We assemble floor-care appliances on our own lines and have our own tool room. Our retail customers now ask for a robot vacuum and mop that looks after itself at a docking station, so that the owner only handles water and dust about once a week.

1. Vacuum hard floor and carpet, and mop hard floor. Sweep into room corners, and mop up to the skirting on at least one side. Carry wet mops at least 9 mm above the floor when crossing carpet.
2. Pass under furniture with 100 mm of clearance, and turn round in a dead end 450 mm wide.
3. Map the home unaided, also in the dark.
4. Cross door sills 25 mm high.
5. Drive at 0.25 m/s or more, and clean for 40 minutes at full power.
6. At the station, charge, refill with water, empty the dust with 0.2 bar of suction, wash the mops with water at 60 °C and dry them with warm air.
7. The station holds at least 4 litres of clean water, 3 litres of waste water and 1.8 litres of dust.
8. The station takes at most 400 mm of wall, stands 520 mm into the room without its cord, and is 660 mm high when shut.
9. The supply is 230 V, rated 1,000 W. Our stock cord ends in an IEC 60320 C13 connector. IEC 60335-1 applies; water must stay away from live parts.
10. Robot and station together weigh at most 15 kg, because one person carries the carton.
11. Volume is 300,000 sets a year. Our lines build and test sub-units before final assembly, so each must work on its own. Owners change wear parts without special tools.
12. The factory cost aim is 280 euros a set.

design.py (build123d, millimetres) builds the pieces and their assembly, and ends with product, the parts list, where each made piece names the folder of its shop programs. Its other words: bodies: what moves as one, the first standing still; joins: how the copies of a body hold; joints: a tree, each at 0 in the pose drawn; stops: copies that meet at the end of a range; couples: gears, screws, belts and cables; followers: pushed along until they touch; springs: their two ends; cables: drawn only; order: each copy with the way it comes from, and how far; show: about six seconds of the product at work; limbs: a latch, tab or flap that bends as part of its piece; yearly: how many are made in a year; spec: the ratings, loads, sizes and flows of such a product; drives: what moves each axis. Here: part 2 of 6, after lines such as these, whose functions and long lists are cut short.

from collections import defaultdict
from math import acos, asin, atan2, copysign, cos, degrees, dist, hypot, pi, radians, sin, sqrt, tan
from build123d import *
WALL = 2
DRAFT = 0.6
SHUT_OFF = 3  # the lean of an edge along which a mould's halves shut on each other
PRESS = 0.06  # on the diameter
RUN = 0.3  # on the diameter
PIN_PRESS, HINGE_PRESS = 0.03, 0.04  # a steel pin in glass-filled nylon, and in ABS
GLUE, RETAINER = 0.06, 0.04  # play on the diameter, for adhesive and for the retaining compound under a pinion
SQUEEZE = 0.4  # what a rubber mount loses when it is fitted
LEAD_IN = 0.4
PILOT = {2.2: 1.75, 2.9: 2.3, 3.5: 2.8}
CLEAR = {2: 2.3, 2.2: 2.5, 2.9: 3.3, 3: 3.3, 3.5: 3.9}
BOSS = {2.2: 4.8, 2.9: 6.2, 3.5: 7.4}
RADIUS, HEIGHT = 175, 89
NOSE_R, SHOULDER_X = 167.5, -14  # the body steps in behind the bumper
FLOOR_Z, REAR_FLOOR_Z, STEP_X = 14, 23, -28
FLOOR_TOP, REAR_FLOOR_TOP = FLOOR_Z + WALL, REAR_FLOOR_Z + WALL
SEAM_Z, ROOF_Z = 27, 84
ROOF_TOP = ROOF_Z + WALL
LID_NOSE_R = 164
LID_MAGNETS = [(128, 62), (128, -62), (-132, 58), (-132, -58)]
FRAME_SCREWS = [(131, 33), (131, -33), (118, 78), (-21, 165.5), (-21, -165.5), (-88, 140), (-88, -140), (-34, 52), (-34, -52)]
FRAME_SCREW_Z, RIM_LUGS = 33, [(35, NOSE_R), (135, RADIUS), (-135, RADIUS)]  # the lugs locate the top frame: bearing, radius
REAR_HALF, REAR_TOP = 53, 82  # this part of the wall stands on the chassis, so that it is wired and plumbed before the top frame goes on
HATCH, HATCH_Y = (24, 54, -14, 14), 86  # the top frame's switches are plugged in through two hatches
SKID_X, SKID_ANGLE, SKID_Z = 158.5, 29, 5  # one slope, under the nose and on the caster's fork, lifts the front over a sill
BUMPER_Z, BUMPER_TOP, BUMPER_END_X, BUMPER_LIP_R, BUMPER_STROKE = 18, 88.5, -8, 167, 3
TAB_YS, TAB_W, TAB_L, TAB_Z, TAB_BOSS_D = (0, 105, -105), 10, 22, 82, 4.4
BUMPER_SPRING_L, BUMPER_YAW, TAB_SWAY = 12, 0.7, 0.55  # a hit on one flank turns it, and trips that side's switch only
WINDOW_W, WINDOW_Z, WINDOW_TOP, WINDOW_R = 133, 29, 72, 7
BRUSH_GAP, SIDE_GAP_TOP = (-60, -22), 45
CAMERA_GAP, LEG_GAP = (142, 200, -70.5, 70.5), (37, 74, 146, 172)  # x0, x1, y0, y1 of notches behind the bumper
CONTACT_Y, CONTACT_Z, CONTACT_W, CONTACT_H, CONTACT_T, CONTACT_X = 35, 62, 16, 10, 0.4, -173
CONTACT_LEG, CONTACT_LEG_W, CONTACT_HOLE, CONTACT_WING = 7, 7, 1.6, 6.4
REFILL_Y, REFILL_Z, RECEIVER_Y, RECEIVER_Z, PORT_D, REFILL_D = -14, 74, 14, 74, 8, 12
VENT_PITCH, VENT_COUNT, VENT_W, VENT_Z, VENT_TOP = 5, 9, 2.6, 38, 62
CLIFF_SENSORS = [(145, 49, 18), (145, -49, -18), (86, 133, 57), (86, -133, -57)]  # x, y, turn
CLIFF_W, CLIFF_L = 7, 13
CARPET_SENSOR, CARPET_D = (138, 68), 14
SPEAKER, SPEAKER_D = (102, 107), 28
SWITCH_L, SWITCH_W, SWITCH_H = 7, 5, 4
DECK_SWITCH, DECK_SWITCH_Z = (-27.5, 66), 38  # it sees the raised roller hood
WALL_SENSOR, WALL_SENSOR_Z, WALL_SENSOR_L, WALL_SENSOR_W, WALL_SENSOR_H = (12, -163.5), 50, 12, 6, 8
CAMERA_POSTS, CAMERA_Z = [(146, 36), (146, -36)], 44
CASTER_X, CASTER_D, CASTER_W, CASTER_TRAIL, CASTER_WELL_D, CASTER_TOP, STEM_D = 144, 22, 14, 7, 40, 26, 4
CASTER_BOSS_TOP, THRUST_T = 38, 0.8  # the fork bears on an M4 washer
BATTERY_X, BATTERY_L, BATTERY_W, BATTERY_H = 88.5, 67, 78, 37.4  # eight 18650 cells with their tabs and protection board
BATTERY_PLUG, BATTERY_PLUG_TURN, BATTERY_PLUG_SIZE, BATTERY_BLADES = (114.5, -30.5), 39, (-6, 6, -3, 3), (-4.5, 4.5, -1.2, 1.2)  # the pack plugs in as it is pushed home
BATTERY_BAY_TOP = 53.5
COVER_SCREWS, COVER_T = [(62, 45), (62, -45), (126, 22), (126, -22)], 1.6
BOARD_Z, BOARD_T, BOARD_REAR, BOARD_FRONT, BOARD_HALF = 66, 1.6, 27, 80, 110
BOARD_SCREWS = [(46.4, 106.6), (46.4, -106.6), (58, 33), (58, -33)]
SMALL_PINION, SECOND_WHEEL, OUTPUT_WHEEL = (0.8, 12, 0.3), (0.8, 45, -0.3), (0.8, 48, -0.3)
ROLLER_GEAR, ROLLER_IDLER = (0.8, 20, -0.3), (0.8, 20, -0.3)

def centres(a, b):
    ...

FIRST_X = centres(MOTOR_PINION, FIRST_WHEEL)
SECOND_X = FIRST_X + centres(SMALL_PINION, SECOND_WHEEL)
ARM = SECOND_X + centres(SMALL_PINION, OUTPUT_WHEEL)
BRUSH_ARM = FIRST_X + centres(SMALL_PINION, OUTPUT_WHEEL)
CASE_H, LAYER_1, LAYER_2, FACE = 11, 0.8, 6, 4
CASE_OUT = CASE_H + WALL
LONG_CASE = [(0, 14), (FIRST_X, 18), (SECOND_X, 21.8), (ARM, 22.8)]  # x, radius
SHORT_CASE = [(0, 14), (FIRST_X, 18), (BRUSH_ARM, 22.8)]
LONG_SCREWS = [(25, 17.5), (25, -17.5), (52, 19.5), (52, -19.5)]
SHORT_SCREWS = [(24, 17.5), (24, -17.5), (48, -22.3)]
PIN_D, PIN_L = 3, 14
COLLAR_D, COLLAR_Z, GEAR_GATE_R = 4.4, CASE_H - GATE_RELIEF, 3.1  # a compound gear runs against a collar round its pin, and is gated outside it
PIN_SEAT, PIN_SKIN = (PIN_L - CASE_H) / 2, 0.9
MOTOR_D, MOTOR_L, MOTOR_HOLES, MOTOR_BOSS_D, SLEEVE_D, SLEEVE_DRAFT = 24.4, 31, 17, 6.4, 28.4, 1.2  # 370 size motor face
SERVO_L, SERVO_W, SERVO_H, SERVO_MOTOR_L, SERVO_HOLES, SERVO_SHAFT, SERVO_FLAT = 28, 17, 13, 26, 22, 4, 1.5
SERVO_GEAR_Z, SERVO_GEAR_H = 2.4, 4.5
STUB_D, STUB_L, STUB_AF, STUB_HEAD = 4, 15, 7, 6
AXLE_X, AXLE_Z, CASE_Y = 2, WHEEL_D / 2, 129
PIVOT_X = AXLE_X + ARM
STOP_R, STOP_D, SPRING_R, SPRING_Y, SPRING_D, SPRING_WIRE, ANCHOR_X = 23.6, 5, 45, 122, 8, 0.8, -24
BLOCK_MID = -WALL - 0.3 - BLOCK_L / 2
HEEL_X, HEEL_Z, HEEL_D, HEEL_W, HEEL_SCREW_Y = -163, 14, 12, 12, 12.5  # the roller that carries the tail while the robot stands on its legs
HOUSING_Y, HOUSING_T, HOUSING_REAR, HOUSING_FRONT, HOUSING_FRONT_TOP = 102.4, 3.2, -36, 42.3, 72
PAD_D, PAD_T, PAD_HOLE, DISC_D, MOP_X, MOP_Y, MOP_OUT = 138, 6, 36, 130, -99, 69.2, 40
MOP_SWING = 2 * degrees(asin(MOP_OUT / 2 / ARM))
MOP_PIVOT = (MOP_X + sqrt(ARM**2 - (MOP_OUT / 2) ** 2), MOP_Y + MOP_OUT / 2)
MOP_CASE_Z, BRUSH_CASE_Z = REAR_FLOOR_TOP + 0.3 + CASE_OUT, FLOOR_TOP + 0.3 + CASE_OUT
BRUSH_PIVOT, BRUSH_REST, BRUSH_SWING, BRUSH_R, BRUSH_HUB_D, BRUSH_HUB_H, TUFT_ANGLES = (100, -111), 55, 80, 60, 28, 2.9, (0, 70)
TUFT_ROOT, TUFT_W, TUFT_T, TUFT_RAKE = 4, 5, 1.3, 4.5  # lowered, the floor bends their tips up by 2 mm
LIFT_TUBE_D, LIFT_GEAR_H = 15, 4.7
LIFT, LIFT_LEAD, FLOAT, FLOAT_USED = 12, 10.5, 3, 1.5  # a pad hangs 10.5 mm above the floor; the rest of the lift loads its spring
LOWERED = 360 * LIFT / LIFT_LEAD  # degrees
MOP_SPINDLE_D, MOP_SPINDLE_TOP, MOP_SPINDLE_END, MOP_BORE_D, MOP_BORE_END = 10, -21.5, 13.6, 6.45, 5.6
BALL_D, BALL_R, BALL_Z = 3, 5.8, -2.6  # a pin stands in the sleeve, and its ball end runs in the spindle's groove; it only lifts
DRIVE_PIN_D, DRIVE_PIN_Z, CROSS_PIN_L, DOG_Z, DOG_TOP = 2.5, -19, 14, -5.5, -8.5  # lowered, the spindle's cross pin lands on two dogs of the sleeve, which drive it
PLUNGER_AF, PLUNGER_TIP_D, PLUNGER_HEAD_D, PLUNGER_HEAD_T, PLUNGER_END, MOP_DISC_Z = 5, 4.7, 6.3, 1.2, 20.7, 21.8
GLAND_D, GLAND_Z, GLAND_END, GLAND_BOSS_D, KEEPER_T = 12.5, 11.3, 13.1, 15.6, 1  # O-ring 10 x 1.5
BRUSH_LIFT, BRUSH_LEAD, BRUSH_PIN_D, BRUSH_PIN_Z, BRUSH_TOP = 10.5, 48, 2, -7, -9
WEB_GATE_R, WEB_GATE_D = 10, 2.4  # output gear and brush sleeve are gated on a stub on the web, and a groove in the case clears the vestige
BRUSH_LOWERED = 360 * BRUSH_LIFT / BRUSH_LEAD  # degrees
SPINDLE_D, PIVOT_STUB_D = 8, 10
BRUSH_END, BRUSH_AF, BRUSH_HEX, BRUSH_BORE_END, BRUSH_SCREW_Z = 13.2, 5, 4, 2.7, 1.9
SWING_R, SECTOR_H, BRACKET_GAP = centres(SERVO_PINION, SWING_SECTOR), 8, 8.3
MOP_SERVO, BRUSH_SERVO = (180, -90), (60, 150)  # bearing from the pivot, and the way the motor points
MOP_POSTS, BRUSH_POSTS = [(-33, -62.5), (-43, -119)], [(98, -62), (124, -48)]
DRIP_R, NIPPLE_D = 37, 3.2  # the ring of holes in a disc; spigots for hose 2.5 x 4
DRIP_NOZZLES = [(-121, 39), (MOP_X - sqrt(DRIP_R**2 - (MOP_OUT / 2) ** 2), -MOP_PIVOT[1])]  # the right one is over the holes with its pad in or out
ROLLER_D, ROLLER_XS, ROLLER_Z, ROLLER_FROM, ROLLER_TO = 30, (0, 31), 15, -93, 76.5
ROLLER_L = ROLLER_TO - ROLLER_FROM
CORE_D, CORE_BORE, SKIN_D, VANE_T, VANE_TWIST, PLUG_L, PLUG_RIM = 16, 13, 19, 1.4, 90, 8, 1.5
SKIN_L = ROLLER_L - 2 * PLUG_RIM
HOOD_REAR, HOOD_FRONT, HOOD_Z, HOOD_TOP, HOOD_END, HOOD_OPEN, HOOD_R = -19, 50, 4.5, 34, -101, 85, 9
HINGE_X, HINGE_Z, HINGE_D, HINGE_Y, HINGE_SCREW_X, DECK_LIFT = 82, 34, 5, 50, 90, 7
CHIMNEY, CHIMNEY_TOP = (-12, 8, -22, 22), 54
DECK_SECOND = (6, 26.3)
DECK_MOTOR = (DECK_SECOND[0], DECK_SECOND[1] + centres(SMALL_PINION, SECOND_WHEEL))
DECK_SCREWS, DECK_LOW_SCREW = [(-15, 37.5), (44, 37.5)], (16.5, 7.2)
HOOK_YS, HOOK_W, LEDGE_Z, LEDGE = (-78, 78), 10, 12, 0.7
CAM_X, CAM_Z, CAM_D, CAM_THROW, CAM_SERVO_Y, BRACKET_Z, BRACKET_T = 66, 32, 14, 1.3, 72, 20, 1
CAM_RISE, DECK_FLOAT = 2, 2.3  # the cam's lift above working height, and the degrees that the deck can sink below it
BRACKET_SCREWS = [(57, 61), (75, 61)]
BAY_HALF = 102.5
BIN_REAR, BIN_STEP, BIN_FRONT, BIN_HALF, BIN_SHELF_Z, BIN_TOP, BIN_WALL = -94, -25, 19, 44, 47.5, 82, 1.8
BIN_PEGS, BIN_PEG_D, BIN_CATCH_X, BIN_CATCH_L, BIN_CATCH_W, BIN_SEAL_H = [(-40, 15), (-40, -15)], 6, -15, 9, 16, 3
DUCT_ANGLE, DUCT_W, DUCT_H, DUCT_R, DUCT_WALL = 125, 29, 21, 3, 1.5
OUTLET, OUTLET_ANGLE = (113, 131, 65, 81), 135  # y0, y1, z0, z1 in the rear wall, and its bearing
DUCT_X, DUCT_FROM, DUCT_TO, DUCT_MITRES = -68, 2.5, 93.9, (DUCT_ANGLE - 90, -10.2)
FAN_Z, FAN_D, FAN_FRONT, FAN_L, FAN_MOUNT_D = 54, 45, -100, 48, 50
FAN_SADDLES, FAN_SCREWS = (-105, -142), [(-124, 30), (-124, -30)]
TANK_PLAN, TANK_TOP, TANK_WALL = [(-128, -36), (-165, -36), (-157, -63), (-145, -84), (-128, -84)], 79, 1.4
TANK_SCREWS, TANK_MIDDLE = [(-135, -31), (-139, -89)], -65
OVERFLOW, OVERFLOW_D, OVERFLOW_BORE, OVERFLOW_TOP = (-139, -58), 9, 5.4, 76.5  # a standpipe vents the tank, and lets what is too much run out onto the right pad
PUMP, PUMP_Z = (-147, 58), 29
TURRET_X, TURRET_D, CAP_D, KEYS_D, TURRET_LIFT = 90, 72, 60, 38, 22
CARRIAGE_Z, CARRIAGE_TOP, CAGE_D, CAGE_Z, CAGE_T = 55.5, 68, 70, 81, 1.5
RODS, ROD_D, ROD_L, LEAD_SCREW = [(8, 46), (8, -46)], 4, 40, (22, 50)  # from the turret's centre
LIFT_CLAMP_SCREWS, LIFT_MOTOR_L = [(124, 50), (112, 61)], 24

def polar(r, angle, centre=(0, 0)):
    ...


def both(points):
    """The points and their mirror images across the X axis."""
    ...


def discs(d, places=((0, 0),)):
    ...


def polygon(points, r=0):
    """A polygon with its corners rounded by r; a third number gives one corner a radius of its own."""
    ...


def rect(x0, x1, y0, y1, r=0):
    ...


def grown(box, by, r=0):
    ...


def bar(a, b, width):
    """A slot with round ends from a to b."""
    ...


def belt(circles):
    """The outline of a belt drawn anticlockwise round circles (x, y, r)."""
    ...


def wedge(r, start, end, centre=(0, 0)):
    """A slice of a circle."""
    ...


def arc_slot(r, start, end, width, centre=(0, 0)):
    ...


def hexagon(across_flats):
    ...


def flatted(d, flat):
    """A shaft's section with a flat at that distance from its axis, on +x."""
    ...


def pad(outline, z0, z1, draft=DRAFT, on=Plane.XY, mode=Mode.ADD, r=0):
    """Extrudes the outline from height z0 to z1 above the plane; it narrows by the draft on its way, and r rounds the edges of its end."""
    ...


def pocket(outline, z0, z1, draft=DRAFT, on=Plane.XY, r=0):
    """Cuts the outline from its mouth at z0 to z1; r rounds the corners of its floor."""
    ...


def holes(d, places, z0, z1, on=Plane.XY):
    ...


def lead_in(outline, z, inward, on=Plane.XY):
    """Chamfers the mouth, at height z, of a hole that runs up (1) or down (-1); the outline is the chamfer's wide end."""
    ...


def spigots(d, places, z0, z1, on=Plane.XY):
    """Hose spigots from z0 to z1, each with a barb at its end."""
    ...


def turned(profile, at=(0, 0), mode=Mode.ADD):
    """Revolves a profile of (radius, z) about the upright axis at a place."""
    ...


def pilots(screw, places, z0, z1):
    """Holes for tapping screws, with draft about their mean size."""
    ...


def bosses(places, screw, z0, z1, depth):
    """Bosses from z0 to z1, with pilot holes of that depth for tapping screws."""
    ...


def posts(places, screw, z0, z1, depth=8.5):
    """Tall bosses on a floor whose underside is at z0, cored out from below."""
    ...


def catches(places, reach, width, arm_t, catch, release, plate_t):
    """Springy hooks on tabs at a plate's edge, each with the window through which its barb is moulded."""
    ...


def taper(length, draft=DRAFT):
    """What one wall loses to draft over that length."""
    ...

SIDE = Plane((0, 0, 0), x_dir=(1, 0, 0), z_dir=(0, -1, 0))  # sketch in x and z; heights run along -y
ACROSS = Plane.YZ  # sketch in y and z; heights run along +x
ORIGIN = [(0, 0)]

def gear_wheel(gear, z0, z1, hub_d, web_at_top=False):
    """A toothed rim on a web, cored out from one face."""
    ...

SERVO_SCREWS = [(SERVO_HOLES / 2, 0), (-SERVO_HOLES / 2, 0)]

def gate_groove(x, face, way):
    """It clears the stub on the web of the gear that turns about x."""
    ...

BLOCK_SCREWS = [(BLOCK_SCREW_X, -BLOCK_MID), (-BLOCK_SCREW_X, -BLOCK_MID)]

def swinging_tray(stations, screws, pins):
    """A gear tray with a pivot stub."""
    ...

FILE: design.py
def make_mop_case():
    """The friction ring lies in a gland, between a lip and the welded keeper."""
    out = [(ARM, 0)]
    with BuildPart() as tray:
        swinging_tray(LONG_CASE, LONG_SCREWS, (FIRST_X, SECOND_X))
        pad(discs(GLAND_BOSS_D, out), CASE_OUT, GLAND_END + 1, 0)
        holes(GLAND_BOSS_D + 0.1, out, CASE_H, GLAND_Z)
        holes(GLAND_D, out, CASE_H, GLAND_END)
        holes(MOP_SPINDLE_D + RUN, out, CASE_H, GLAND_END + 1)
    return tray.part


def make_ring_keeper():
    with BuildPart() as keeper:
        pad(discs(GLAND_BOSS_D) - discs(MOP_SPINDLE_D + RUN), 0, KEEPER_T, 0)
    return keeper.part


def make_brush_case():
    """The face of the sleeve's gear closes the seat of the friction ring."""
    out = [(BRUSH_ARM, 0)]
    with BuildPart() as tray:
        swinging_tray(SHORT_CASE, SHORT_SCREWS, (FIRST_X,))
        holes(10.6, out, CASE_H, CASE_H + 1.2)  # O-ring 8 x 1.5
        holes(SPINDLE_D + RUN, out, CASE_H, CASE_OUT)
        gate_groove(BRUSH_ARM, CASE_H, 1)
    return tray.part


def sleeve_body(z, top, spindle_d):
    """An output gear at height z, on a tube in which the spindle slides."""
    gear_wheel(OUTPUT_WHEEL, z, z + LIFT_GEAR_H, spindle_d + 4.6)
    pad(discs(18), z, z - LAYER_1, 20)
    pad(discs(LIFT_TUBE_D + 0.04), z - LAYER_1, z - LAYER_1 - 2.8, 0)  # 6802 bearing
    pad(discs(LIFT_TUBE_D - 0.05), z - LAYER_1 - 2.8, top, 1)
    pocket(discs(spindle_d + RUN + 2 * taper(z + LIFT_GEAR_H - top)), top, z + LIFT_GEAR_H)


def make_lift_sleeve():
    """The output gear of a mop. A ball-end pin is pressed into its wall, and its two dogs serve either hand."""
    half = (90 - LOWERED) % 180
    dog = Pos((DRIVE_PIN_D / 2 + 0.02) / sin(radians(half)), 0) * wedge(LIFT_TUBE_D, -half, half)
    with BuildPart() as sleeve:
        sleeve_body(LAYER_1, DOG_Z, MOP_SPINDLE_D)
        pad((dog + Rot(0, 0, 180) * dog) & (discs(LIFT_TUBE_D - 0.2) - discs(MOP_SPINDLE_D + 0.6)), DOG_Z, DOG_TOP)
        holes(BALL_D - PRESS, [(0, BALL_Z)], 0, -LIFT_TUBE_D, SIDE)
    return sleeve.part


def brush_slot():
    """The track of one end of the cross pin, seen along y."""
    margin, stations = BRUSH_PIN_D / 2 + 0.3, [(BRUSH_PIN_Z + BRUSH_LIFT * k / 4, sin(radians(BRUSH_LOWERED * (0.5 - k / 4)))) for k in range(5)]
    edges = [[(way * (max(way * r * lean for r in (SPINDLE_D / 2, LIFT_TUBE_D / 2)) + margin), z) for z, lean in stations] for way in (1, -1)]
    ends = [[(x, z + way * (BRUSH_PIN_D / 2 + 0.03)) for x, z in (edges[0][k], edges[1][k])[::way]] for k, way in ((-1, 1), (0, -1))]
    return polygon(edges[0] + ends[0] + edges[1][::-1] + ends[1])


def make_brush_sleeve():
    """The side brush's output gear. Two slanted slots lower, drive and lift the spindle by its cross pin."""
    with BuildPart() as sleeve:
        sleeve_body(LAYER_2, BRUSH_TOP, SPINDLE_D)
        pad(discs(WEB_GATE_D, [(WEB_GATE_R, 0)]), LAYER_2 + WALL, LAYER_2 + LIFT_GEAR_H)
        for turn in (0, 180):
            pocket(brush_slot(), -1.5, -LIFT_TUBE_D, 0, SIDE.rotated((0, 0, turn)))
    return sleeve.part


def lift_groove(hand):
    """The ball's track. Its lower end stops the lift; its upper end lies beyond the dogs' stop."""
    r, rise = BALL_D / 2 + 0.08, LIFT + 0.5
    helix = Pos(0, 0, BALL_Z - rise) * Rot(0, 0, 90 - hand * 360 * rise / LIFT_LEAD) * Edge.make_helix(LIFT_LEAD, rise, BALL_R, lefthand=hand < 0)
    section = Plane(helix @ 0, z_dir=helix % 0) * Face(Wire.make_circle(r))
    ends = [Pos(helix @ t) * Rot(0, 0, 90) * Solid.make_sphere(r + 0.01) for t in (0, 1)]
    return [Solid.sweep(section, Wire([helix]), is_frenet=True), *ends]


def spindle(d, top, end):
    """A barrel whose plain lower part runs in the friction ring."""
    turned([(0, top), (d / 2 - 0.25, top), (d / 2 + 0.05, top + 0.3), (d / 2 + 0.05, end - 0.3), (d / 2 - 0.25, end), (0, end)])


def mop_spindle_bore():
    with BuildPart() as bore:
        pad(discs(MOP_BORE_D + 2 * taper(MOP_BORE_END - MOP_SPINDLE_TOP, 0.3)), MOP_SPINDLE_TOP, MOP_BORE_END, 0.3)
    return bore.part


def make_mop_spindle(hand):
    """The plunger slides in its hexagon, and the spring lies in its bore under the cross pin."""
    with BuildPart() as part:
        spindle(MOP_SPINDLE_D, MOP_SPINDLE_TOP, MOP_SPINDLE_END)
        for cutter in [*lift_groove(hand), mop_spindle_bore()]:
            add(cutter, mode=Mode.SUBTRACT)
        pocket(hexagon(PLUNGER_AF + 0.15), MOP_SPINDLE_END, MOP_BORE_END, 0)
        holes(DRIVE_PIN_D - PIN_PRESS, [(0, DRIVE_PIN_Z)], -MOP_SPINDLE_D, MOP_SPINDLE_D, SIDE)
    return part.part


def make_mop_plunger():
    """A steel hexagon that drives the disc and lets it float."""
    with BuildPart() as plunger:
        pad(discs(PLUNGER_HEAD_D), MOP_BORE_END, MOP_BORE_END - PLUNGER_HEAD_T, 0)
        pad(hexagon(PLUNGER_AF), MOP_BORE_END, PLUNGER_END, 0)
        turned([(PLUNGER_TIP_D / 2, PLUNGER_END), (PLUNGER_TIP_D / 2 + 1, PLUNGER_END - 1), (PLUNGER_TIP_D / 2 + 1, PLUNGER_END)], mode=Mode.SUBTRACT)
    return plunger.part


def make_brush_spindle():
    with BuildPart() as part:
        spindle(SPINDLE_D, BRUSH_TOP, BRUSH_END)
        pocket(discs(4), BRUSH_TOP, BRUSH_BORE_END)
        pocket(hexagon(BRUSH_AF + 0.12), BRUSH_END, BRUSH_END - BRUSH_HEX, 0)
        holes(PILOT[2.2], ORIGIN, BRUSH_END, BRUSH_BORE_END + 1.5)
        holes(BRUSH_PIN_D - PIN_PRESS, [(0, BRUSH_PIN_Z)], -SPINDLE_D, SPINDLE_D, SIDE)
    return part.part


def make_mop_disc():
    """Water drips through its holes onto the pad; a magnet holds it on the plunger."""
    top, seat = MOP_DISC_Z - MOP_SPINDLE_END - FLOAT, MOP_DISC_Z - PLUNGER_END
    with BuildPart() as disc:
        pad(discs(DISC_D), 0, WALL, 0)
        pad(Sketch([Rot(0, 0, 45 * k) * rect(5, DISC_D / 2 - 1, -0.6, 0.6) for k in range(8)]) + (discs(DISC_D) - discs(DISC_D - 2.4)), WALL, WALL + 1, 0)
        pad(discs(PAD_HOLE - 1), 0, -1.5, 0)
        pad(discs(MOP_SPINDLE_D - 0.2), WALL, top)
        pocket(hexagon(PLUNGER_AF + 0.15), top, seat)
        lead_in(hexagon(PLUNGER_AF + 0.15 + 2 * LEAD_IN), top, -1)
        holes(6 + GLUE, ORIGIN, -1.5, seat)  # magnet 6 x 2
        pocket(discs(PAD_HOLE - 5) - discs(12), -1.5, 0, 0)
        holes(9, [polar(DRIP_R, 22.5 + 45 * k) for k in range(8)], 0, WALL)
    return disc.part


def make_mop_pad():
    with BuildPart() as cloth:
        pad(discs(PAD_D) - discs(PAD_HOLE), 0, PAD_T, 0)
    return cloth.part


TUFT_SEATS = [Rot(0, 0, a) * Pos(TUFT_ROOT, 0, -0.2) * Rot(0, TUFT_RAKE, 0) for a in TUFT_ANGLES]


def make_brush_hub():
    """A thin disc with a driving hexagon; lowered, it stays 2.7 mm above the floor."""
    with BuildPart() as hub:
        pad(discs(BRUSH_HUB_D), 0, BRUSH_HUB_H, 3)
        pad(hexagon(BRUSH_AF), BRUSH_HUB_H, BRUSH_HUB_H + BRUSH_HEX - 0.2)
        for seat in TUFT_SEATS:
            pocket(rect(0, BRUSH_HUB_D, -TUFT_W / 2, TUFT_W / 2), TUFT_T, -1, 0, Plane(seat))
        holes(CLEAR[2.2], ORIGIN, 0, BRUSH_HUB_H + BRUSH_HEX)
        holes(4.6, ORIGIN, 0, BRUSH_SCREW_Z)
    return hub.part


def swing_servo_place(pivot, servo):
    return Pos(*polar(SWING_R, servo[0], pivot)) * Rot(0, 0, servo[1])


def swing_bracket(pivot, servo, feet):
    """Holds the motor's sleeve and carries the swing gear motor, whose pinion hangs under it."""
    at = swing_servo_place(pivot, servo)
    ends = [tuple((at * Pos(x, 0)).position)[:2] for x in (SERVO_HOLES / 2, -SERVO_HOLES / 2)]
    centre = tuple(at.position)[:2]
    with BuildPart() as bracket:
        pad(discs(SLEEVE_D + 5, [pivot]) + at * rect(-15, 15, -9, 9, 4) + bar(pivot, centre, 20) + [bar(foot, centre, 9) for foot in feet], 0, WALL, 0)
        pad(discs(SLEEVE_D + 3.6, [pivot]), WALL, WALL + 3, 0)
        pocket(discs(SLEEVE_D + RUN - 2 * taper(BRACKET_GAP, SLEEVE_DRAFT), [pivot]), 0, WALL + 3, SLEEVE_DRAFT)
        holes(7, [centre], 0, WALL)
        holes(CLEAR[2], ends, 0, WALL)
        holes(CLEAR[2.9], feet, 0, WALL)
    return bracket.part


RIGHT_MOP_PIVOT = (MOP_PIVOT[0], -MOP_PIVOT[1])


def make_mop_bracket():
    return swing_bracket(RIGHT_MOP_PIVOT, MOP_SERVO, MOP_POSTS)


def make_brush_bracket():
    return swing_bracket(BRUSH_PIVOT, BRUSH_SERVO, BRUSH_POSTS)


# ---------------------------------------------------------------- roller deck, in the robot's frame at working height

def hood_section(inset, bottom):
    lean = taper(HOOD_TOP - bottom)
    x0, x1, top, r = HOOD_REAR + inset, HOOD_FRONT - inset, HOOD_TOP - inset, HOOD_R - inset
    return polygon([(x0, bottom), (x1, bottom), (x1 - lean, top, r), (x0 + lean, top, r)])


CARRIER_T = 5
CARRIER_Y = ROLLER_FROM - 0.3 - CARRIER_T
CAM_Y = CAM_SERVO_Y - SERVO_GEAR_Z - SERVO_GEAR_H / 2
SHELF_Z = CAM_Z + CAM_D / 2 + CAM_THROW - CAM_RISE
HOOD_ARMS = [grown((HOOD_FRONT - 12, HINGE_X + 4.5, *sorted((side * (HINGE_Y - 3), side * (HINGE_Y - 0.25)))), taper(HINGE_Z - HOOD_Z, SHUT_OFF)) for side in (1, -1)]
HOOD_SHELF = grown((HOOD_FRONT - 12, CAM_X + 3.7, CAM_Y - 0.75, CAM_Y + 2.25), taper(SHELF_Z - HOOD_Z, SHUT_OFF))


def hood_rib(profile, plan):
    """A rib on the hood's front wall: its profile in x and z, within a plan that narrows upward."""
    with BuildPart() as rib:
        pad(profile + polygon([(HOOD_FRONT - 1, HOOD_Z), (HOOD_FRONT + 0.2, HOOD_Z), (HOOD_FRONT + 0.8, HOOD_TOP - 8), (HOOD_FRONT - 1, HOOD_TOP - 8)]), -HOOD_OPEN, -HOOD_END, 0, SIDE)
        pad(plan, HOOD_Z, CHIMNEY_TOP, SHUT_OFF, mode=Mode.INTERSECT)
    return rib.part


def hood_room():
    with BuildPart() as room:
        pad(hood_section(WALL, HOOD_Z), -HOOD_OPEN, -HOOD_END, 0, SIDE)
        pad(rect(-50, 100, HOOD_END + WALL, 150), HOOD_Z, HOOD_TOP, mode=Mode.INTERSECT)
    return room.part


def make_roller_hood():
    """The suction hood, with its chimney, hinge arms, and the shelf that the lift cam pushes."""
    x0, x1, y0, y1 = CHIMNEY
    with BuildPart() as hood:
        pad(hood_section(0, HOOD_Z), -HOOD_OPEN, -HOOD_END, 0, SIDE)
        pad(rect(-50, 100, HOOD_END, 150), HOOD_Z, HOOD_TOP, mode=Mode.INTERSECT)
        pad(Sketch([rect(HOOD_REAR - LEDGE, HOOD_FRONT + LEDGE, y - HOOK_W / 2, y + HOOK_W / 2) for y in HOOK_YS]), HOOD_Z, LEDGE_Z)
        pad(rect(x0, x1, y0, y1, 4), HOOD_TOP - 8, CHIMNEY_TOP)
        for x, z in DECK_SCREWS:
            pad(discs(BOSS[2.9], [(x, z)]) + polygon([(x - 3.2, HOOD_TOP - 7), (x + 3.2, HOOD_TOP - 7), (x + 3.1, z), (x - 3.1, z)]), -HOOD_OPEN, 11 - HOOD_OPEN, 0, SIDE)
        arm = polygon([(HOOD_FRONT - 10, HOOD_TOP - 6), (HOOD_FRONT - 1, HOOD_TOP - 10), (HINGE_X, HINGE_Z - 4), (HINGE_X, HINGE_Z + 4), (HOOD_FRONT - 9, HOOD_TOP + 2)])
        for side, plan in zip((1, -1), HOOD_ARMS):
            add(hood_rib(arm + discs(8, [(HINGE_X, HINGE_Z)]), plan))
            pad(discs(HINGE_D, [(HINGE_X, HINGE_Z)]), -side * (HINGE_Y - 1), -side * (HINGE_Y + 4), 0, SIDE)
        shelf = [(HOOD_FRONT - 11, HOOD_TOP - 4), (HOOD_FRONT - 1, HOOD_TOP - 10), (HOOD_FRONT + 5, SHELF_Z), (CAM_X + 3.5, SHELF_Z), (CAM_X + 3.4, SHELF_Z + 5), (HOOD_FRONT - 7, SHELF_Z + 5)]
        add(hood_rib(polygon(shelf), HOOD_SHELF))
        add(hood_room(), mode=Mode.SUBTRACT)
        pocket(grown(CHIMNEY, -1.6, 2.4), HOOD_TOP - 8, CHIMNEY_TOP)
        holes(PILOT[2.9], DECK_SCREWS, -HOOD_OPEN, 9 - HOOD_OPEN, SIDE)
    return hood.part


def on_plate(points):
    """From the robot's x and z to the frame of the deck's gear case, whose z is the robot's Y."""
    return [(-x, z) for x, z in points]


def apex(a, b, ra, rb):
    """The upper point that lies ra from a and rb from b."""
    d = dist(a, b)
    return max((polar(ra, degrees(atan2(b[1] - a[1], b[0] - a[0]) + way * acos((d * d + ra * ra - rb * rb) / (2 * d * ra))), a) for way in (1, -1)), key=lambda p: p[1])


ROLLERS = [(x, ROLLER_Z) for x in ROLLER_XS]
DECK_IDLER = apex(DECK_SECOND, ROLLERS[1], centres(SMALL_PINION, ROLLER_IDLER), centres(ROLLER_IDLER, ROLLER_GEAR) - 0.4)
DECK_MOTOR_SCREWS = [(DECK_MOTOR[0] + way * MOTOR_HOLES / 2, DECK_MOTOR[1]) for way in (1, -1)]


def deck_case_outline(inset=0):
    corners = [(HOOD_REAR + 4, 7.4, 4), (HOOD_FRONT - 4, 7.4, 4), (HOOD_FRONT - 4, 38, 4), (*DECK_MOTOR, 14.5), (HOOD_REAR + 4, 39, 4)]
    return belt([(-x, z, r - inset) for x, z, r in corners[::-1]])


def make_roller_plate():
    """Closes the hood's end, and carries the motor and the bearings of both drive stubs."""
    stubs = on_plate(ROLLERS)
    with BuildPart() as plate:
        pad(deck_case_outline(), 0, -WALL, 0)
        pad(discs(13.2, stubs), -WALL, -10)
        pad(discs(6.4, on_plate([DECK_SECOND, DECK_IDLER])), -WALL, -6, 0)
        pad(discs(BOSS[2.2] + 0.1, on_plate([DECK_LOW_SCREW])), -WALL, -7)
        pilots(2.2, on_plate([DECK_LOW_SCREW]), 0, -7)
        for face, floor in ((0, -4), (-10, -6)):
            holes(9 - 0.04, stubs, face, floor)  # 684 bearing
            lead_in(discs(9 + 2 * LEAD_IN, stubs), face, copysign(1, floor - face))
        holes(7.4, stubs, -10, 0)
        holes(PIN_D - PIN_PRESS, on_plate([DECK_SECOND, DECK_IDLER]), 0, -5.1)
        holes(10.1, on_plate([DECK_MOTOR]), 0, -WALL)
        holes(CLEAR[3], on_plate(DECK_MOTOR_SCREWS), 0, -WALL)
        holes(CLEAR[2.9], on_plate(DECK_SCREWS), 0, -WALL)
    return plate.part


def make_roller_case():
    with BuildPart() as case:
        pad(deck_case_outline(), 0, CASE_OUT)
        pocket(deck_case_outline(1.6), 0, CASE_H, r=0.8)
        webs = Sketch([rect(x - 5 * (x < 0) - 1, x + 5 * (x > 0) + 1, z - 1, z + 9) for x, z in on_plate(DECK_SCREWS)]) & deck_case_outline(0.8)
        pad(discs(6.6, on_plate(DECK_SCREWS)) + discs(4.6, on_plate([DECK_LOW_SCREW])), CASE_OUT, 0)
        pad(webs, CASE_OUT, 0)
        pocket(discs(CLEAR[2.9] + 0.1, on_plate(DECK_SCREWS)) + discs(CLEAR[2.2] + 0.1, on_plate([DECK_LOW_SCREW])), 0, CASE_OUT)
        pad(discs(PIN_D + 2.4, on_plate([DECK_SECOND])), CASE_OUT, CASE_OUT + PIN_SKIN, 0)
        pad(discs(COLLAR_D, on_plate([DECK_SECOND])), CASE_H, COLLAR_Z, 0)
        holes(PIN_D + 0.04, on_plate([DECK_SECOND]), COLLAR_Z, CASE_OUT)
    return case.part


def make_roller_core():
    with BuildPart() as core:
        pad(discs(CORE_D) - discs(CORE_BORE), 0, SKIN_L, 0)
    return core.part


def twisted(outline, turn):
    return Solid.extrude_linear_with_rotation(outline.face(), (0, 0, 0), (0, 0, SKIN_L), turn)


def roller_skin(angles, turn):
    """A sleeve with spiral vanes that work hair toward one end."""
    section = discs(SKIN_D) + [Rot(0, 0, a) * rect(CORE_D / 2, ROLLER_D / 2 - 0.05, -VANE_T / 2, VANE_T / 2) for a in angles]
    with BuildPart() as skin:
        add(twisted(section, turn))
        holes(CORE_D, ORIGIN, 0, SKIN_L)
    return skin.part


def make_rubber_roller():
    return roller_skin(range(0, 360, 60), VANE_TWIST)


def make_bristle_roller():
    return roller_skin(range(0, 360, 120), -VANE_TWIST)


def plug_body():
    """A round relief at the spigot's root lets the tube seat on the rim."""
    r, relief = (CORE_BORE - GLUE) / 2, 0.4
    pad(discs(SKIN_D + 2), 0, PLUG_RIM, 0)
    pad(discs(2 * r), PLUG_RIM, PLUG_RIM + 3, 0)
    pad(discs(2 * r), PLUG_RIM + 3, PLUG_L, 2)
    with Locations((0, 0, PLUG_RIM)):
        Torus(r + relief, relief, mode=Mode.SUBTRACT)


def make_drive_plug():
    """Its socket grips the stub with a waist and flares to both ends, so that with the guard off the roller swings down and pulls off."""
    socket, flare, waist, angle = STUB_AF + 0.3, 1.2, 4.2, 10
    with BuildPart() as plug:
        plug_body()
        pocket(hexagon(socket), 0, PLUG_L, 0)
        for mouth, throat in ((0, flare), (PLUG_L, waist)):
            pocket(hexagon(socket + 2 * taper(abs(mouth - throat), angle)), mouth, throat, angle)
    return plug.part


def make_idle_plug():
    with BuildPart() as plug:
        plug_body()
        pad(discs(5), 0, -CARRIER_T + 0.5)
        pocket(discs(CORE_BORE - 4), PLUG_L, PLUG_RIM + 0.5)
        holes(2, ORIGIN, PLUG_L, -CARRIER_T + 2)
    return plug.part


def make_end_carrier():
    """Both rollers' far bearings; it drops into the hood, and the guard keeps it there. Frame as the deck's gear case."""
    with BuildPart() as carrier:
        pad(mirror(hood_section(WALL + 0.15, HOOD_Z + 0.1), Plane.YZ, Mode.PRIVATE), 0, WALL, 0)
        pad(discs(9, on_plate(ROLLERS)), WALL, CARRIER_T, 0)
        pocket(discs(5 + RUN, on_plate(ROLLERS)), CARRIER_T, 0)
    return carrier.part


GUARD_HOOKS = [Pos(x, y, HOOD_Z) * Rot(0, 0, turn) for y in HOOK_YS for x, turn in ((HOOD_REAR - LEDGE - 0.1, 180), (HOOD_FRONT + LEDGE + 0.1, 0))]
GUARD_HOOK = (LEDGE_Z - HOOD_Z, 3.6, 1.3, 0.55, 0.35, WALL)


def make_roller_guard():
    """A frame under the hood; its four hooks catch over the hood's ledges, and let go when it is pulled."""
    bottom = HOOD_Z - WALL
    with BuildPart() as guard:
        pad(rect(HOOD_REAR, HOOD_FRONT, HOOD_END, HOOD_OPEN, 3), bottom, HOOD_Z, 0)
        pocket(Sketch([rect(x - 11.5, x + 11.5, ROLLER_FROM - 0.2, ROLLER_TO + 0.5) for x in ROLLER_XS]), bottom, HOOD_Z, 0)
        catches(GUARD_HOOKS, *GUARD_HOOK)
    return guard.part


def make_guard_lip():
    with BuildPart() as lip:
        pad(rect(0, 4, 0, ROLLER_L - 4, 0.5), 0, 1.5, 0)
    return lip.part


def make_hinge_cap():
    with BuildPart() as cap:
        pad(rect(HINGE_X - 5, HINGE_SCREW_X + 3.5, 0, 7, 1.5), 0, WALL, 0)
        holes(CLEAR[2.9], [(HINGE_SCREW_X, 3.5)], 0, WALL)
    return cap.part


def make_lift_cam():
    with BuildPart() as cam:
        pad(discs(CAM_D, [(-CAM_THROW, 0)]), 0, SERVO_GEAR_H - 1.5, 0)
        pad(discs(7.6), 0, SERVO_GEAR_H, 0)
        pocket(flatted(SERVO_SHAFT - PRESS, SERVO_FLAT - PRESS / 2), 0, SERVO_GEAR_H, 0)
        lead_in(flatted(SERVO_SHAFT + 2 * LEAD_IN, SERVO_FLAT + LEAD_IN), 0, 1)
    return cam.part


BRACKET_HALF, BRACKET_FOOT, BRACKET_RISE = 14, 15, CAM_Z - BRACKET_Z + 6


def make_lift_bracket():
    """A steel angle for the deck's gear motor; origin under the heel."""
    t = BRACKET_T
    with BuildPart() as bracket:
        pad(polygon([(-BRACKET_FOOT, 0), (0, 0, 2 * t), (0, BRACKET_RISE), (-t, BRACKET_RISE), (-t, t, t), (-BRACKET_FOOT, t)]), -BRACKET_HALF, BRACKET_HALF, 0, ACROSS)
        holes(7, [(0, CAM_Z - BRACKET_Z)], 0, t, SIDE)
        holes(CLEAR[2], [(x, CAM_Z - BRACKET_Z) for x, _ in SERVO_SCREWS], 0, t, SIDE)
        holes(CLEAR[2.2], [(x - CAM_X, y - CAM_SERVO_Y) for x, y in BRACKET_SCREWS], 0, t)
    return bracket.part


# ---------------------------------------------------------------- the robot's body

def body_plan(rear_r, nose_r, shoulder_x):
    """Round behind the shoulders, and stepped in ahead of them for the bumper."""
    return (discs(2 * rear_r) & rect(-200, shoulder_x, -200, 200)) + discs(2 * nose_r)


def along(pivot, heading, points):
    """Points of a hanging gear case, seen from above in the robot's frame."""
    return [polar(hypot(x, y), heading - degrees(atan2(y, x)), pivot) for x, y in points]


LEFT_MOP_HEADING, RIGHT_MOP_HEADING = 180 + MOP_SWING / 2, 180 - MOP_SWING / 2
LEFT_MOP_SCREWS, LEFT_MOP_SCREW_Z = along(MOP_PIVOT, LEFT_MOP_HEADING, LONG_SCREWS[1:3]), REAR_FLOOR_Z + 1.4
BLOCK_HOLES = both([(PIVOT_X + x, CASE_Y + BLOCK_MID) for x, _ in BLOCK_SCREWS])
HINGE_CAP_Z = HINGE_Z + HINGE_D / 2 + 0.2
HINGE_SCREWS = both([(HINGE_SCREW_X, HINGE_Y + 3.8)])
LIFT_MOTOR = (TURRET_X + LEAD_SCREW[0], LEAD_SCREW[1])
GUIDE_TUBES = [(TURRET_X + x, y) for x, y in RODS]
PUMP_SCREWS = [(PUMP[0], PUMP[1] + way * 17) for way in (1, -1)]
BATTERY_BAY = (BATTERY_X - BATTERY_L / 2 - 0.3, BATTERY_X + BATTERY_L / 2 + 0.3, -BATTERY_W / 2 - 0.4, BATTERY_W / 2 + 0.4)
BATTERY_PLUG_AT = Pos(*BATTERY_PLUG) * Rot(0, 0, BATTERY_PLUG_TURN)
HEEL_SCREWS = both([(HEEL_X, HEEL_SCREW_Y)])
REAR_PORTS = [(REFILL_Y, REFILL_Z), (RECEIVER_Y, RECEIVER_Z)]
REAR_PORT_X, REAR_INNER = -RADIUS + 0.5, RADIUS - 2.2
FRONT_FRAME_SCREWS, REAR_FRAME_SCREWS = [p for p in FRAME_SCREWS if p[0] > STEP_X], [p for p in FRAME_SCREWS if p[0] < STEP_X]

CHASSIS_POSTS = [  # places, foot, top
    (HINGE_SCREWS, FLOOR_Z, HINGE_CAP_Z), (FRONT_FRAME_SCREWS, FLOOR_Z, FRAME_SCREW_Z), (BOARD_SCREWS[:2], FLOOR_Z, BOARD_Z), (CAMERA_POSTS, FLOOR_Z, CAMERA_Z),
    (BRUSH_POSTS, FLOOR_Z, BRUSH_CASE_Z + WALL + BRACKET_GAP), (LIFT_CLAMP_SCREWS, FLOOR_Z, FLOOR_TOP + LIFT_MOTOR_L),
    (MOP_POSTS, REAR_FLOOR_Z, MOP_CASE_Z + WALL + BRACKET_GAP), (FAN_SCREWS, REAR_FLOOR_Z, FAN_Z), (TANK_SCREWS, REAR_FLOOR_Z, TANK_TOP - WALL),
]


def under_skid(x0=SKID_X):
    """What lies beneath the slope that leaves the chassis floor at x0, in x and z."""
    return polygon([polar(-40, SKID_ANGLE, (x0, FLOOR_Z)), (x0 + 40, -20), polar(40, SKID_ANGLE, (x0, FLOOR_Z))])


def rear_wall():
    """With the exhaust slots, the lands for the contacts, and the holes of refill valve and infrared port."""
    vents = [(k - VENT_COUNT // 2) * VENT_PITCH for k in range(VENT_COUNT)]
    contacts = [Pos(side * CONTACT_Y, CONTACT_Z) for side in (1, -1)]
    with BuildPart() as wall:
        pad(discs(2 * RADIUS), SEAM_Z, REAR_TOP)
        pad(discs(2 * RADIUS - WALL), SEAM_Z, REAR_FLOOR_TOP, 0)
        pad(Sketch([at * rect(-CONTACT_W / 2 - 1.5, CONTACT_W / 2 + 1.5, -CONTACT_H / 2 - 1.5, CONTACT_H / 2 + 1.5, 2) for at in contacts]), CONTACT_X + 7, CONTACT_X, 1, ACROSS)
        pocket(discs(2 * REAR_INNER), REAR_TOP, REAR_FLOOR_TOP, r=WALL / 2)
        pad(rect(-200, -100, -REAR_HALF, REAR_HALF), REAR_FLOOR_TOP, REAR_TOP, SHUT_OFF, mode=Mode.INTERSECT)
        pocket(Sketch([bar((y, VENT_Z), (y, VENT_TOP), VENT_W) for y in vents]), -RADIUS - 1, 6 - RADIUS, 1, ACROSS)
        pocket(Sketch([at * rect(-CONTACT_W / 2 + 0.1, CONTACT_W / 2 - 0.1, -CONTACT_LEG_W / 2 - 0.1, CONTACT_LEG_W / 2 + 0.1) for at in contacts]), -RADIUS, CONTACT_X + 8, 0, ACROSS)
        for d, port in zip((REFILL_D, PORT_D), REAR_PORTS):
            holes(d + GLUE, [port], -RADIUS - 1, 6 - RADIUS, ACROSS)
    return wall.part


def wheel_housing(side):
    """Walls that keep what the tyre throws up away from the main board."""
    span = lambda y0, y1: sorted((side * y0, side * y1))
    outer, top, front = HOUSING_Y + HOUSING_T, ROOF_Z - 0.3, HOUSING_FRONT + 2.6
    pad(rect(STEP_X, HOUSING_FRONT + 0.5, *span(HOUSING_Y, outer)), FLOOR_Z, top)
    pad(rect(HOUSING_REAR - 2.8, HOUSING_REAR, *span(outer + 0.8, CASE_Y + CASE_OUT - 1)), REAR_FLOOR_Z, top)
    corner = [(HOUSING_REAR - 1.6, outer + 0.6), (HOUSING_REAR + 0.6, outer - 0.8), (STEP_X + 2, outer - 0.8), (STEP_X + 2, outer + 1.7), (HOUSING_REAR - 1.6, outer + 1.7)]
    pad(polygon([(x, side * y) for x, y in corner]), REAR_FLOOR_Z, MOP_CASE_Z + WALL + BRACKET_GAP - 0.6)
    pad(rect(HOUSING_FRONT, front, *span(HOUSING_Y + 0.1, SPRING_Y)), FLOOR_Z, HOUSING_FRONT_TOP)
    pocket(rect(HOUSING_FRONT - 0.1, front + 1, *span(HOUSING_Y - 1, BOARD_HALF + 0.5)), ROOF_Z, BOARD_Z - 0.3)


def side_notches(end):
    """For the folded legs and the side brush's arm, from the seam down into the chassis or up into the top frame"""
    x0, x1, y0, y1 = LEG_GAP
    with BuildPart() as notches:
        pad(rect(x0, x1, y0, y1) + rect(x0, x1, -y1, -y0), SEAM_Z, end, SHUT_OFF)
        pad(wedge(200, *BRUSH_GAP) - discs(2 * NOSE_R - 10), SEAM_Z, end, SHUT_OFF)
    return notches.part


def make_chassis():
    """Carries every module"""
    rear = rect(-200, STEP_X, -200, 200)
    arm_out = CASE_Y + CASE_OUT + 0.4
    hinge_slot = Pos(HINGE_X, HINGE_Z - HINGE_D / 2 - 0.05) * polygon([(-2.62, 0), (2.62, 0), (2.7, 8), (-2.7, 8)])
    with BuildPart() as chassis:
        # the tray, raised over the mop pads
        pad(body_plan(RADIUS, NOSE_R, SHOULDER_X), SEAM_Z, FLOOR_Z)
        pocket(discs(2 * (NOSE_R - WALL)), SEAM_Z, FLOOR_TOP, r=WALL / 2)
        pocket(discs(2 * (RADIUS - WALL)) & rect(-200, SHOULDER_X - WALL, -200, 200), SEAM_Z, FLOOR_TOP)
        pad(discs(2 * RADIUS - WALL) & Pos(WALL, 0) * rear, FLOOR_TOP, REAR_FLOOR_TOP, SHUT_OFF)
        pocket(rear, FLOOR_Z, REAR_FLOOR_Z, r=WALL / 2)
        with BuildPart():
            pad(under_skid(SKID_X - WALL / sin(radians(SKID_ANGLE))), -NOSE_R, NOSE_R, 0, SIDE)
            pad(discs(2 * NOSE_R - WALL), FLOOR_Z + 1, SEAM_Z, 0, mode=Mode.INTERSECT)
        add(rear_wall())
        for angle, r in RIM_LUGS:
            lug = lambda out: Rot(0, 0, angle) * rect(r - 2 * WALL - 0.2, r - WALL + out, -4, 4)
            pad(lug(0.6), FLOOR_TOP if r < RADIUS else REAR_FLOOR_TOP, SEAM_Z, 0)
            pad(lug(-0.2), SEAM_Z, SEAM_Z + 3.5, 6)
        # battery bay and caster well
        pad(grown(BATTERY_BAY, WALL + 0.2, 3), FLOOR_Z, BATTERY_BAY_TOP)
        pad(discs(CASTER_WELL_D + 2 * WALL, [(CASTER_X, 0)]), FLOOR_Z, CASTER_TOP + THRUST_T + WALL)
        pad(discs(9, [(CASTER_X, 0)]), CASTER_TOP + 1, CASTER_BOSS_TOP)
        # the wheels' housings, ribs that keep the arms in their blocks, and the cheeks of the deck's hinge
        for side in (1, -1):
            wheel_housing(side)
            pad(rect(PIVOT_X + 6.4, PIVOT_X + 12, *sorted((side * arm_out, side * (arm_out + 2.4)))), FLOOR_Z, AXLE_Z + 5)
            pad(rect(PIVOT_X + 6.4, PIVOT_X + 12.5, *sorted((side * (arm_out + 1), side * (arm_out + 4)))), FLOOR_Z, SEAM_Z - 0.2, 0)
            pad(rect(HINGE_X - 6, HINGE_SCREW_X, *sorted((side * (HINGE_Y + 0.2), side * (HINGE_Y + 3)))), FLOOR_TOP, HINGE_CAP_Z)
            pocket(hinge_slot, -side * (HINGE_Y - 1), -side * (HINGE_Y + 4), 0, SIDE)
        # posts and bosses
        for places, foot, top in CHASSIS_POSTS:
            posts(places, 2.9, foot, top)
        bosses(REAR_FRAME_SCREWS, 2.9, REAR_FLOOR_Z, FRAME_SCREW_Z, 8.5)
        bosses(BOARD_SCREWS[2:], 2.9, BATTERY_BAY_TOP - 0.5, BOARD_Z, 12)
        bosses(BRACKET_SCREWS, 2.2, FLOOR_Z, BRACKET_Z, BRACKET_Z - FLOOR_Z)
        bosses(PUMP_SCREWS, 2.2, REAR_FLOOR_Z, PUMP_Z, PUMP_Z - REAR_FLOOR_Z)
        pad(discs(BOSS[2.2] + 0.2, COVER_SCREWS), FLOOR_Z, FLOOR_Z + 6)
        pad(discs(BOSS[2.2] + 0.2, HEEL_SCREWS), REAR_FLOOR_Z, REAR_FLOOR_Z + 5)
        pad(Pos(*DECK_SWITCH) * rect(-2, 1, -2.4, 2.4), REAR_FLOOR_TOP, DECK_SWITCH_Z)
        pad(Pos(*WALL_SENSOR) * (rect(-6, 6, -2.9, 2.9) - rect(-3.8, 3.8, -0.6, 3)), FLOOR_TOP, WALL_SENSOR_Z)
        # the turret's guides, and the socket of its motor
        pad(discs(9, GUIDE_TUBES), FLOOR_Z, CARRIAGE_Z)
        pad(Sketch([rect(x - 2.6, x + 2.6, *sorted((y, y * 0.83))) for x, y in GUIDE_TUBES]), FLOOR_Z, BATTERY_BAY_TOP - 0.5)
        pocket(discs(5.8, GUIDE_TUBES), FLOOR_Z, CARRIAGE_Z - 14)
        holes(ROD_D + 0.15, GUIDE_TUBES, CARRIAGE_Z, CARRIAGE_Z - 14)
        pad(Pos(*LIFT_MOTOR) * (rect(-7.8, 7.8, -6.8, 6.8, 1) + rect(0, 9.8, -2, 2) + rect(-2, 2, 0, 8.8) + rect(-10.6, 0, -5.5, -1.5)), FLOOR_TOP, FLOOR_TOP + 16)
        pocket(Pos(*LIFT_MOTOR) * (rect(-6.25, 6.25, -5.25, 5.25) + rect(-10, 0, 0, 4)), FLOOR_TOP + 16, FLOOR_TOP)
        # saddles for the fan, and the drip nozzles
        for x in FAN_SADDLES:
            pad(rect(x - 1.2, x + 1.2, -FAN_MOUNT_D / 2 - 3, FAN_MOUNT_D / 2 + 3), REAR_FLOOR_TOP, FAN_Z)
            holes(FAN_MOUNT_D - SQUEEZE, [(0, FAN_Z)], x - 2, x + 2, ACROSS)
        spigots(NIPPLE_D, DRIP_NOZZLES, REAR_FLOOR_TOP, REAR_FLOOR_TOP + 7)
        pad(discs(SPEAKER_D + 3, [SPEAKER]) - discs(SPEAKER_D + GLUE, [SPEAKER]), FLOOR_TOP, FLOOR_TOP + 3, 0)
        # openings
        pocket(grown(BATTERY_BAY, 0.2, 1.5), FLOOR_Z, FLOOR_Z + BATTERY_H + 0.2, r=WALL / 2)
        pocket(discs(CASTER_WELL_D, [(CASTER_X, 0)]), FLOOR_Z, CASTER_TOP + THRUST_T, r=WALL / 2)
        holes(STEM_D + 0.15, [(CASTER_X, 0)], CASTER_TOP, CASTER_BOSS_TOP)
        pocket(BATTERY_PLUG_AT * grown(BATTERY_PLUG_SIZE, GLUE), BATTERY_BAY_TOP, BATTERY_BAY_TOP - 3, 0)
        pocket(under_skid(), -NOSE_R, NOSE_R, 0, SIDE)
        pocket(rect(STEP_X + WALL + 0.3, 54, -BAY_HALF + 0.3, BAY_HALF - 0.3) - grown(BATTERY_BAY, WALL + 0.3), FLOOR_Z, FLOOR_TOP, 0)
        well = [(HOUSING_REAR, 107.3), (STEP_X + 2, 107.3), (STEP_X + 2, 106), (HOUSING_FRONT, 106), (HOUSING_FRONT, SPRING_Y), (48.5, SPRING_Y), (48.5, 126), (73, 126), (73, 152), (65, 160),
                (-56, 160), (-65, 151), (-65, arm_out - 1), (HOUSING_REAR, arm_out - 1)]
        for side in (1, -1):
            pocket(polygon([(x, side * y) for x, y in well]), FLOOR_Z, SEAM_Z)
        add(side_notches(FLOOR_TOP), mode=Mode.SUBTRACT)
        pocket(arc_slot(BRUSH_ARM, BRUSH_REST - BRUSH_SWING, BRUSH_REST, BRUSH_HUB_D + 2, BRUSH_PIVOT), FLOOR_Z, FLOOR_TOP, 0)
        pocket(arc_slot(ARM, RIGHT_MOP_HEADING, LEFT_MOP_HEADING, GLAND_BOSS_D + 1, RIGHT_MOP_PIVOT) + discs(GLAND_BOSS_D + 1, [(MOP_X, MOP_Y)]), REAR_FLOOR_Z, REAR_FLOOR_TOP, 0)
        holes(OVERFLOW_D + 0.4, [OVERFLOW], REAR_FLOOR_Z, REAR_FLOOR_TOP)
        holes(PILOT[2.2], HEEL_SCREWS, REAR_FLOOR_Z, REAR_FLOOR_Z + 5)
        holes(PIVOT_STUB_D + RUN, [BRUSH_PIVOT], FLOOR_Z, FLOOR_TOP)
        holes(PIVOT_STUB_D + RUN, both([MOP_PIVOT]), REAR_FLOOR_Z, REAR_FLOOR_TOP)
        pad(discs(7, LEFT_MOP_SCREWS), REAR_FLOOR_TOP, MOP_CASE_Z - CASE_OUT, 0)
        holes(4.6, LEFT_MOP_SCREWS, REAR_FLOOR_Z, LEFT_MOP_SCREW_Z)
        holes(CLEAR[2.2], LEFT_MOP_SCREWS, REAR_FLOOR_Z, MOP_CASE_Z)
        holes(CLEAR[2.2], BLOCK_HOLES, FLOOR_Z, FLOOR_TOP)
        holes(PILOT[2.2], COVER_SCREWS, FLOOR_Z, FLOOR_Z + 6)
        holes(BIN_PEG_D + RUN, BIN_PEGS, REAR_FLOOR_Z, REAR_FLOOR_TOP)
        holes(1.6, DRIP_NOZZLES, REAR_FLOOR_Z, REAR_FLOOR_TOP + 7)
        pocket(Sketch([Pos(x, y) * Rot(0, 0, turn) * rect(-CLIFF_W / 2, CLIFF_W / 2, -CLIFF_L / 2, CLIFF_L / 2) for x, y, turn in CLIFF_SENSORS]), FLOOR_Z, FLOOR_TOP, 0)
        holes(CARPET_D + GLUE, [CARPET_SENSOR], FLOOR_Z, FLOOR_TOP)
        holes(2.4, [SPEAKER, *(polar(7, 60 * k, SPEAKER) for k in range(6))], FLOOR_Z, FLOOR_TOP)
    return chassis.part


def make_battery_cover():
    with BuildPart() as cover:
        pad(grown(BATTERY_BAY, 1.5, 2) + discs(8, COVER_SCREWS) + [bar(p, (p[0] - 6 * (p[0] > BATTERY_X), p[1] * 0.8), 8) for p in COVER_SCREWS], FLOOR_Z, FLOOR_Z - COVER_T, 0)
        holes(CLEAR[2.2], COVER_SCREWS, FLOOR_Z, FLOOR_Z - COVER_T)
    return cover.part


def tab_root(y):
    """Where a tab leaves the bumper's lip."""
    return sqrt(BUMPER_LIP_R**2 - y * y)


def tab_boss(y):
    return tab_root(y) - 15, y


def tab_pocket(y):
    """x0, x1, y0, y1; the side pockets hold a spring behind the tab, and a switch beside it."""
    half, beside = TAB_W / 2 + 0.3 + TAB_SWAY * bool(y), SWITCH_W + 1
    return tab_root(y) - TAB_L - (BUMPER_SPRING_L if y else BUMPER_STROKE + 1), 180, y - half - beside * (y > 0), y + half + beside * (y < 0)


def bumper_switch(y):
    return tab_root(y) - TAB_L + 1, y - (TAB_W / 2 + SWITCH_W / 2 + 1.2) * (1 if y > 0 else -1)


DUCT = Plane((DUCT_X, BIN_HALF, ROOF_Z - DUCT_H / 2), x_dir=(*polar(1, DUCT_ANGLE + 90), 0), z_dir=(*polar(1, DUCT_ANGLE), 0))


ROUND_TOWERS = [(x, y) for x, y in FRAME_SCREWS if abs(y) < LID_NOSE_R]
SPRING_ANCHORS, ANCHOR_CHEEKS, ANCHOR_Z = both([(ANCHOR_X, SPRING_Y)]), (-7, 4, -6.6, 6.6), AXLE_Z + SPRING_R - WALL


def corner_towers(half, reach, r):
    """The plan of the two screw towers that are square, and run into the wall's corner."""
    return Sketch([rect(x - half, x + half, *sorted((y - copysign(half, y), y + copysign(reach, y))), r) for x, y in FRAME_SCREWS if (x, y) not in ROUND_TOWERS])


def frame_notches():
    """In the top frame's wall: for legs and side brush, the camera, the chassis's rear wall and the wall sensor"""
    with BuildPart() as notches:
        add(side_notches(SIDE_GAP_TOP))
        pad(grown(CAMERA_GAP, 0), SEAM_Z, WINDOW_TOP + 3, SHUT_OFF)
        pad(rect(-200, -150, -REAR_HALF - 0.2, REAR_HALF + 0.2), SEAM_Z, REAR_TOP + 0.2, SHUT_OFF)
        pad(Pos(*WALL_SENSOR) * rect(-WALL_SENSOR_L / 2 - 2.5, WALL_SENSOR_L / 2 + 2.5, -8, 8), SEAM_Z, WALL_SENSOR_Z + WALL_SENSOR_H + 1, SHUT_OFF)
    return notches.part


def switch_slots():
    """The bumper switches' leads go down through them"""
    with BuildPart() as slots:
        pad(Sketch([rect(x - 19, x - 5, y - 2, y + 2) for x, y in map(bumper_switch, TAB_YS[1:])]), ROOF_TOP, TAB_Z - WALL, SHUT_OFF)
    return slots.part


def make_top_frame():
    """Roof and side wall in one; the lid covers its screws."""
    with BuildPart() as frame:
        pad(body_plan(RADIUS, NOSE_R, SHOULDER_X), SEAM_Z, ROOF_TOP)
        pocket(body_plan(RADIUS - WALL, NOSE_R - WALL, SHOULDER_X - WALL), SEAM_Z, ROOF_Z, r=WALL / 2)
        pocket(discs(2 * (RADIUS - WALL)) & Rot(0, 0, OUTLET_ANGLE) * rect(0, 200, -DUCT_W / 2 - 2, DUCT_W / 2 + 2), SEAM_Z, ROOF_Z)  # a square corner seats the emptying duct
        # screw towers, magnet cups and the pockets of the bumper's tabs
        pad(discs(11, ROUND_TOWERS) + (corner_towers(5.9, 12, 2.5) & discs(2 * RADIUS - 2.4)), ROOF_Z, FRAME_SCREW_Z)
        pocket(discs(7.6, ROUND_TOWERS) + corner_towers(3.9, 5.2, 1.5), ROOF_TOP, FRAME_SCREW_Z + WALL)
        holes(CLEAR[2.9], FRAME_SCREWS, FRAME_SCREW_Z, FRAME_SCREW_Z + WALL)
        pad(discs(9.4, LID_MAGNETS), ROOF_Z, ROOF_Z - 2.4, 0)
        holes(6 + GLUE, LID_MAGNETS, ROOF_TOP, ROOF_Z - 1)
        holes(6.3, LID_MAGNETS, ROOF_TOP, ROOF_Z + 1)
        for y in TAB_YS:
            pad(grown(tab_pocket(y), WALL) & discs(2 * NOSE_R - 2.4), ROOF_Z, TAB_Z - WALL)
            pocket(grown(tab_pocket(y), 0), ROOF_TOP, TAB_Z)
            bosses([tab_boss(y)], 2.2, TAB_Z - WALL, TAB_Z - 4, 0.1)
            pad(discs(TAB_BOSS_D, [tab_boss(y)]), TAB_Z, TAB_Z + 2.3, 0)
            holes(PILOT[2.2], [tab_boss(y)], TAB_Z + 3, TAB_Z - 4)
        add(switch_slots(), mode=Mode.SUBTRACT)
        # the springs' slots and anchor bars
        for anchor in SPRING_ANCHORS:
            at = Pos(*anchor)
            pad(at * grown(ANCHOR_CHEEKS, 0), ROOF_Z, ANCHOR_Z, SHUT_OFF)
            pocket(at * (rect(-10, -3, -4.5, 4.5) + rect(0, 84, -4.5, 4.5)), ROOF_TOP, ANCHOR_Z - 0.1)
            pocket(at * rect(-3.5, 0.5, -4.4, 4.4), ROOF_TOP, AXLE_Z + SPRING_R + 1.5)
        # openings for the turret and the bin, and the notches in the wall
        holes(TURRET_D + 1, [(TURRET_X, 0)], ROOF_Z, ROOF_TOP)
        pocket(rect(BIN_REAR - 1, BIN_FRONT + 1, -BIN_HALF - 1.6, BIN_HALF + 1.6, 4) + rect(BIN_CATCH_X - BIN_CATCH_W, BIN_CATCH_X + BIN_CATCH_W, -BIN_HALF - 3.2, BIN_HALF + 3.2, 1), ROOF_Z, ROOF_TOP, 0)
        add(frame_notches(), mode=Mode.SUBTRACT)
        # a tongue behind the chassis's rear wall, the hatches and the emptying outlet
        pad((discs(2 * REAR_INNER - 0.4) - discs(2 * REAR_INNER - 4)) & rect(-200, -150, CONTACT_Y - 10, CONTACT_Y + 10), ROOF_Z, REAR_TOP - 2.5, 3)
        for side in (1, -1):
            pocket(Pos(0, side * HATCH_Y) * grown(HATCH, 0, 4), ROOF_TOP, ROOF_Z, 0)
        pocket(grown(OUTLET, 0, 3), -135, -108, DRAFT, ACROSS)
    return frame.part


def make_service_plug():
    """It closes a hatch under the lid"""
    with BuildPart() as plug:
        pad(grown(HATCH, 1.5, 5.5), 0, 0.8, 0)
        pad(grown(HATCH, 0.1, 4.1) - grown(HATCH, -1.1, 2.9), 0, -WALL, 0)
    return plug.part


def lid_plan(inset):
    """Notched at each side, where the bumper ends."""
    rear_r = RADIUS - taper(ROOF_TOP - SEAM_Z) - inset
    return (discs(2 * rear_r) & polygon([(-200, -200), (SHOULDER_X - 17 - inset, -200), (SHOULDER_X + 7 - inset, -LID_NOSE_R + 4), (SHOULDER_X + 7 - inset, LID_NOSE_R - 4), (SHOULDER_X - 17 - inset, 200), (-200, 200)])) + discs(2 * (LID_NOSE_R - inset))


def make_top_lid():
    under = HEIGHT - WALL
    with BuildPart() as lid:
        pad(lid_plan(0), ROOF_TOP, HEIGHT, 0)
        chamfer(lid.edges().group_by(Axis.Z)[-1], 0.7)
        pocket(lid_plan(1.8), ROOF_TOP, under, 0)
        pad(discs(TURRET_D + 4.4, [(TURRET_X, 0)]), under, ROOF_TOP, 0)
        holes(TURRET_D + 1, [(TURRET_X, 0)], ROOF_TOP, HEIGHT)
        pad(discs(8.6, LID_MAGNETS) - discs(6 + GLUE, LID_MAGNETS), under, ROOF_TOP, 0)
        pocket(rect(128, 180, -TAB_W / 2 - 1, TAB_W / 2 + 1) + [grown(tab_pocket(y), 0) for y in TAB_YS[1:]], ROOF_TOP, ROOF_TOP + 0.6, 0)
    return lid.part
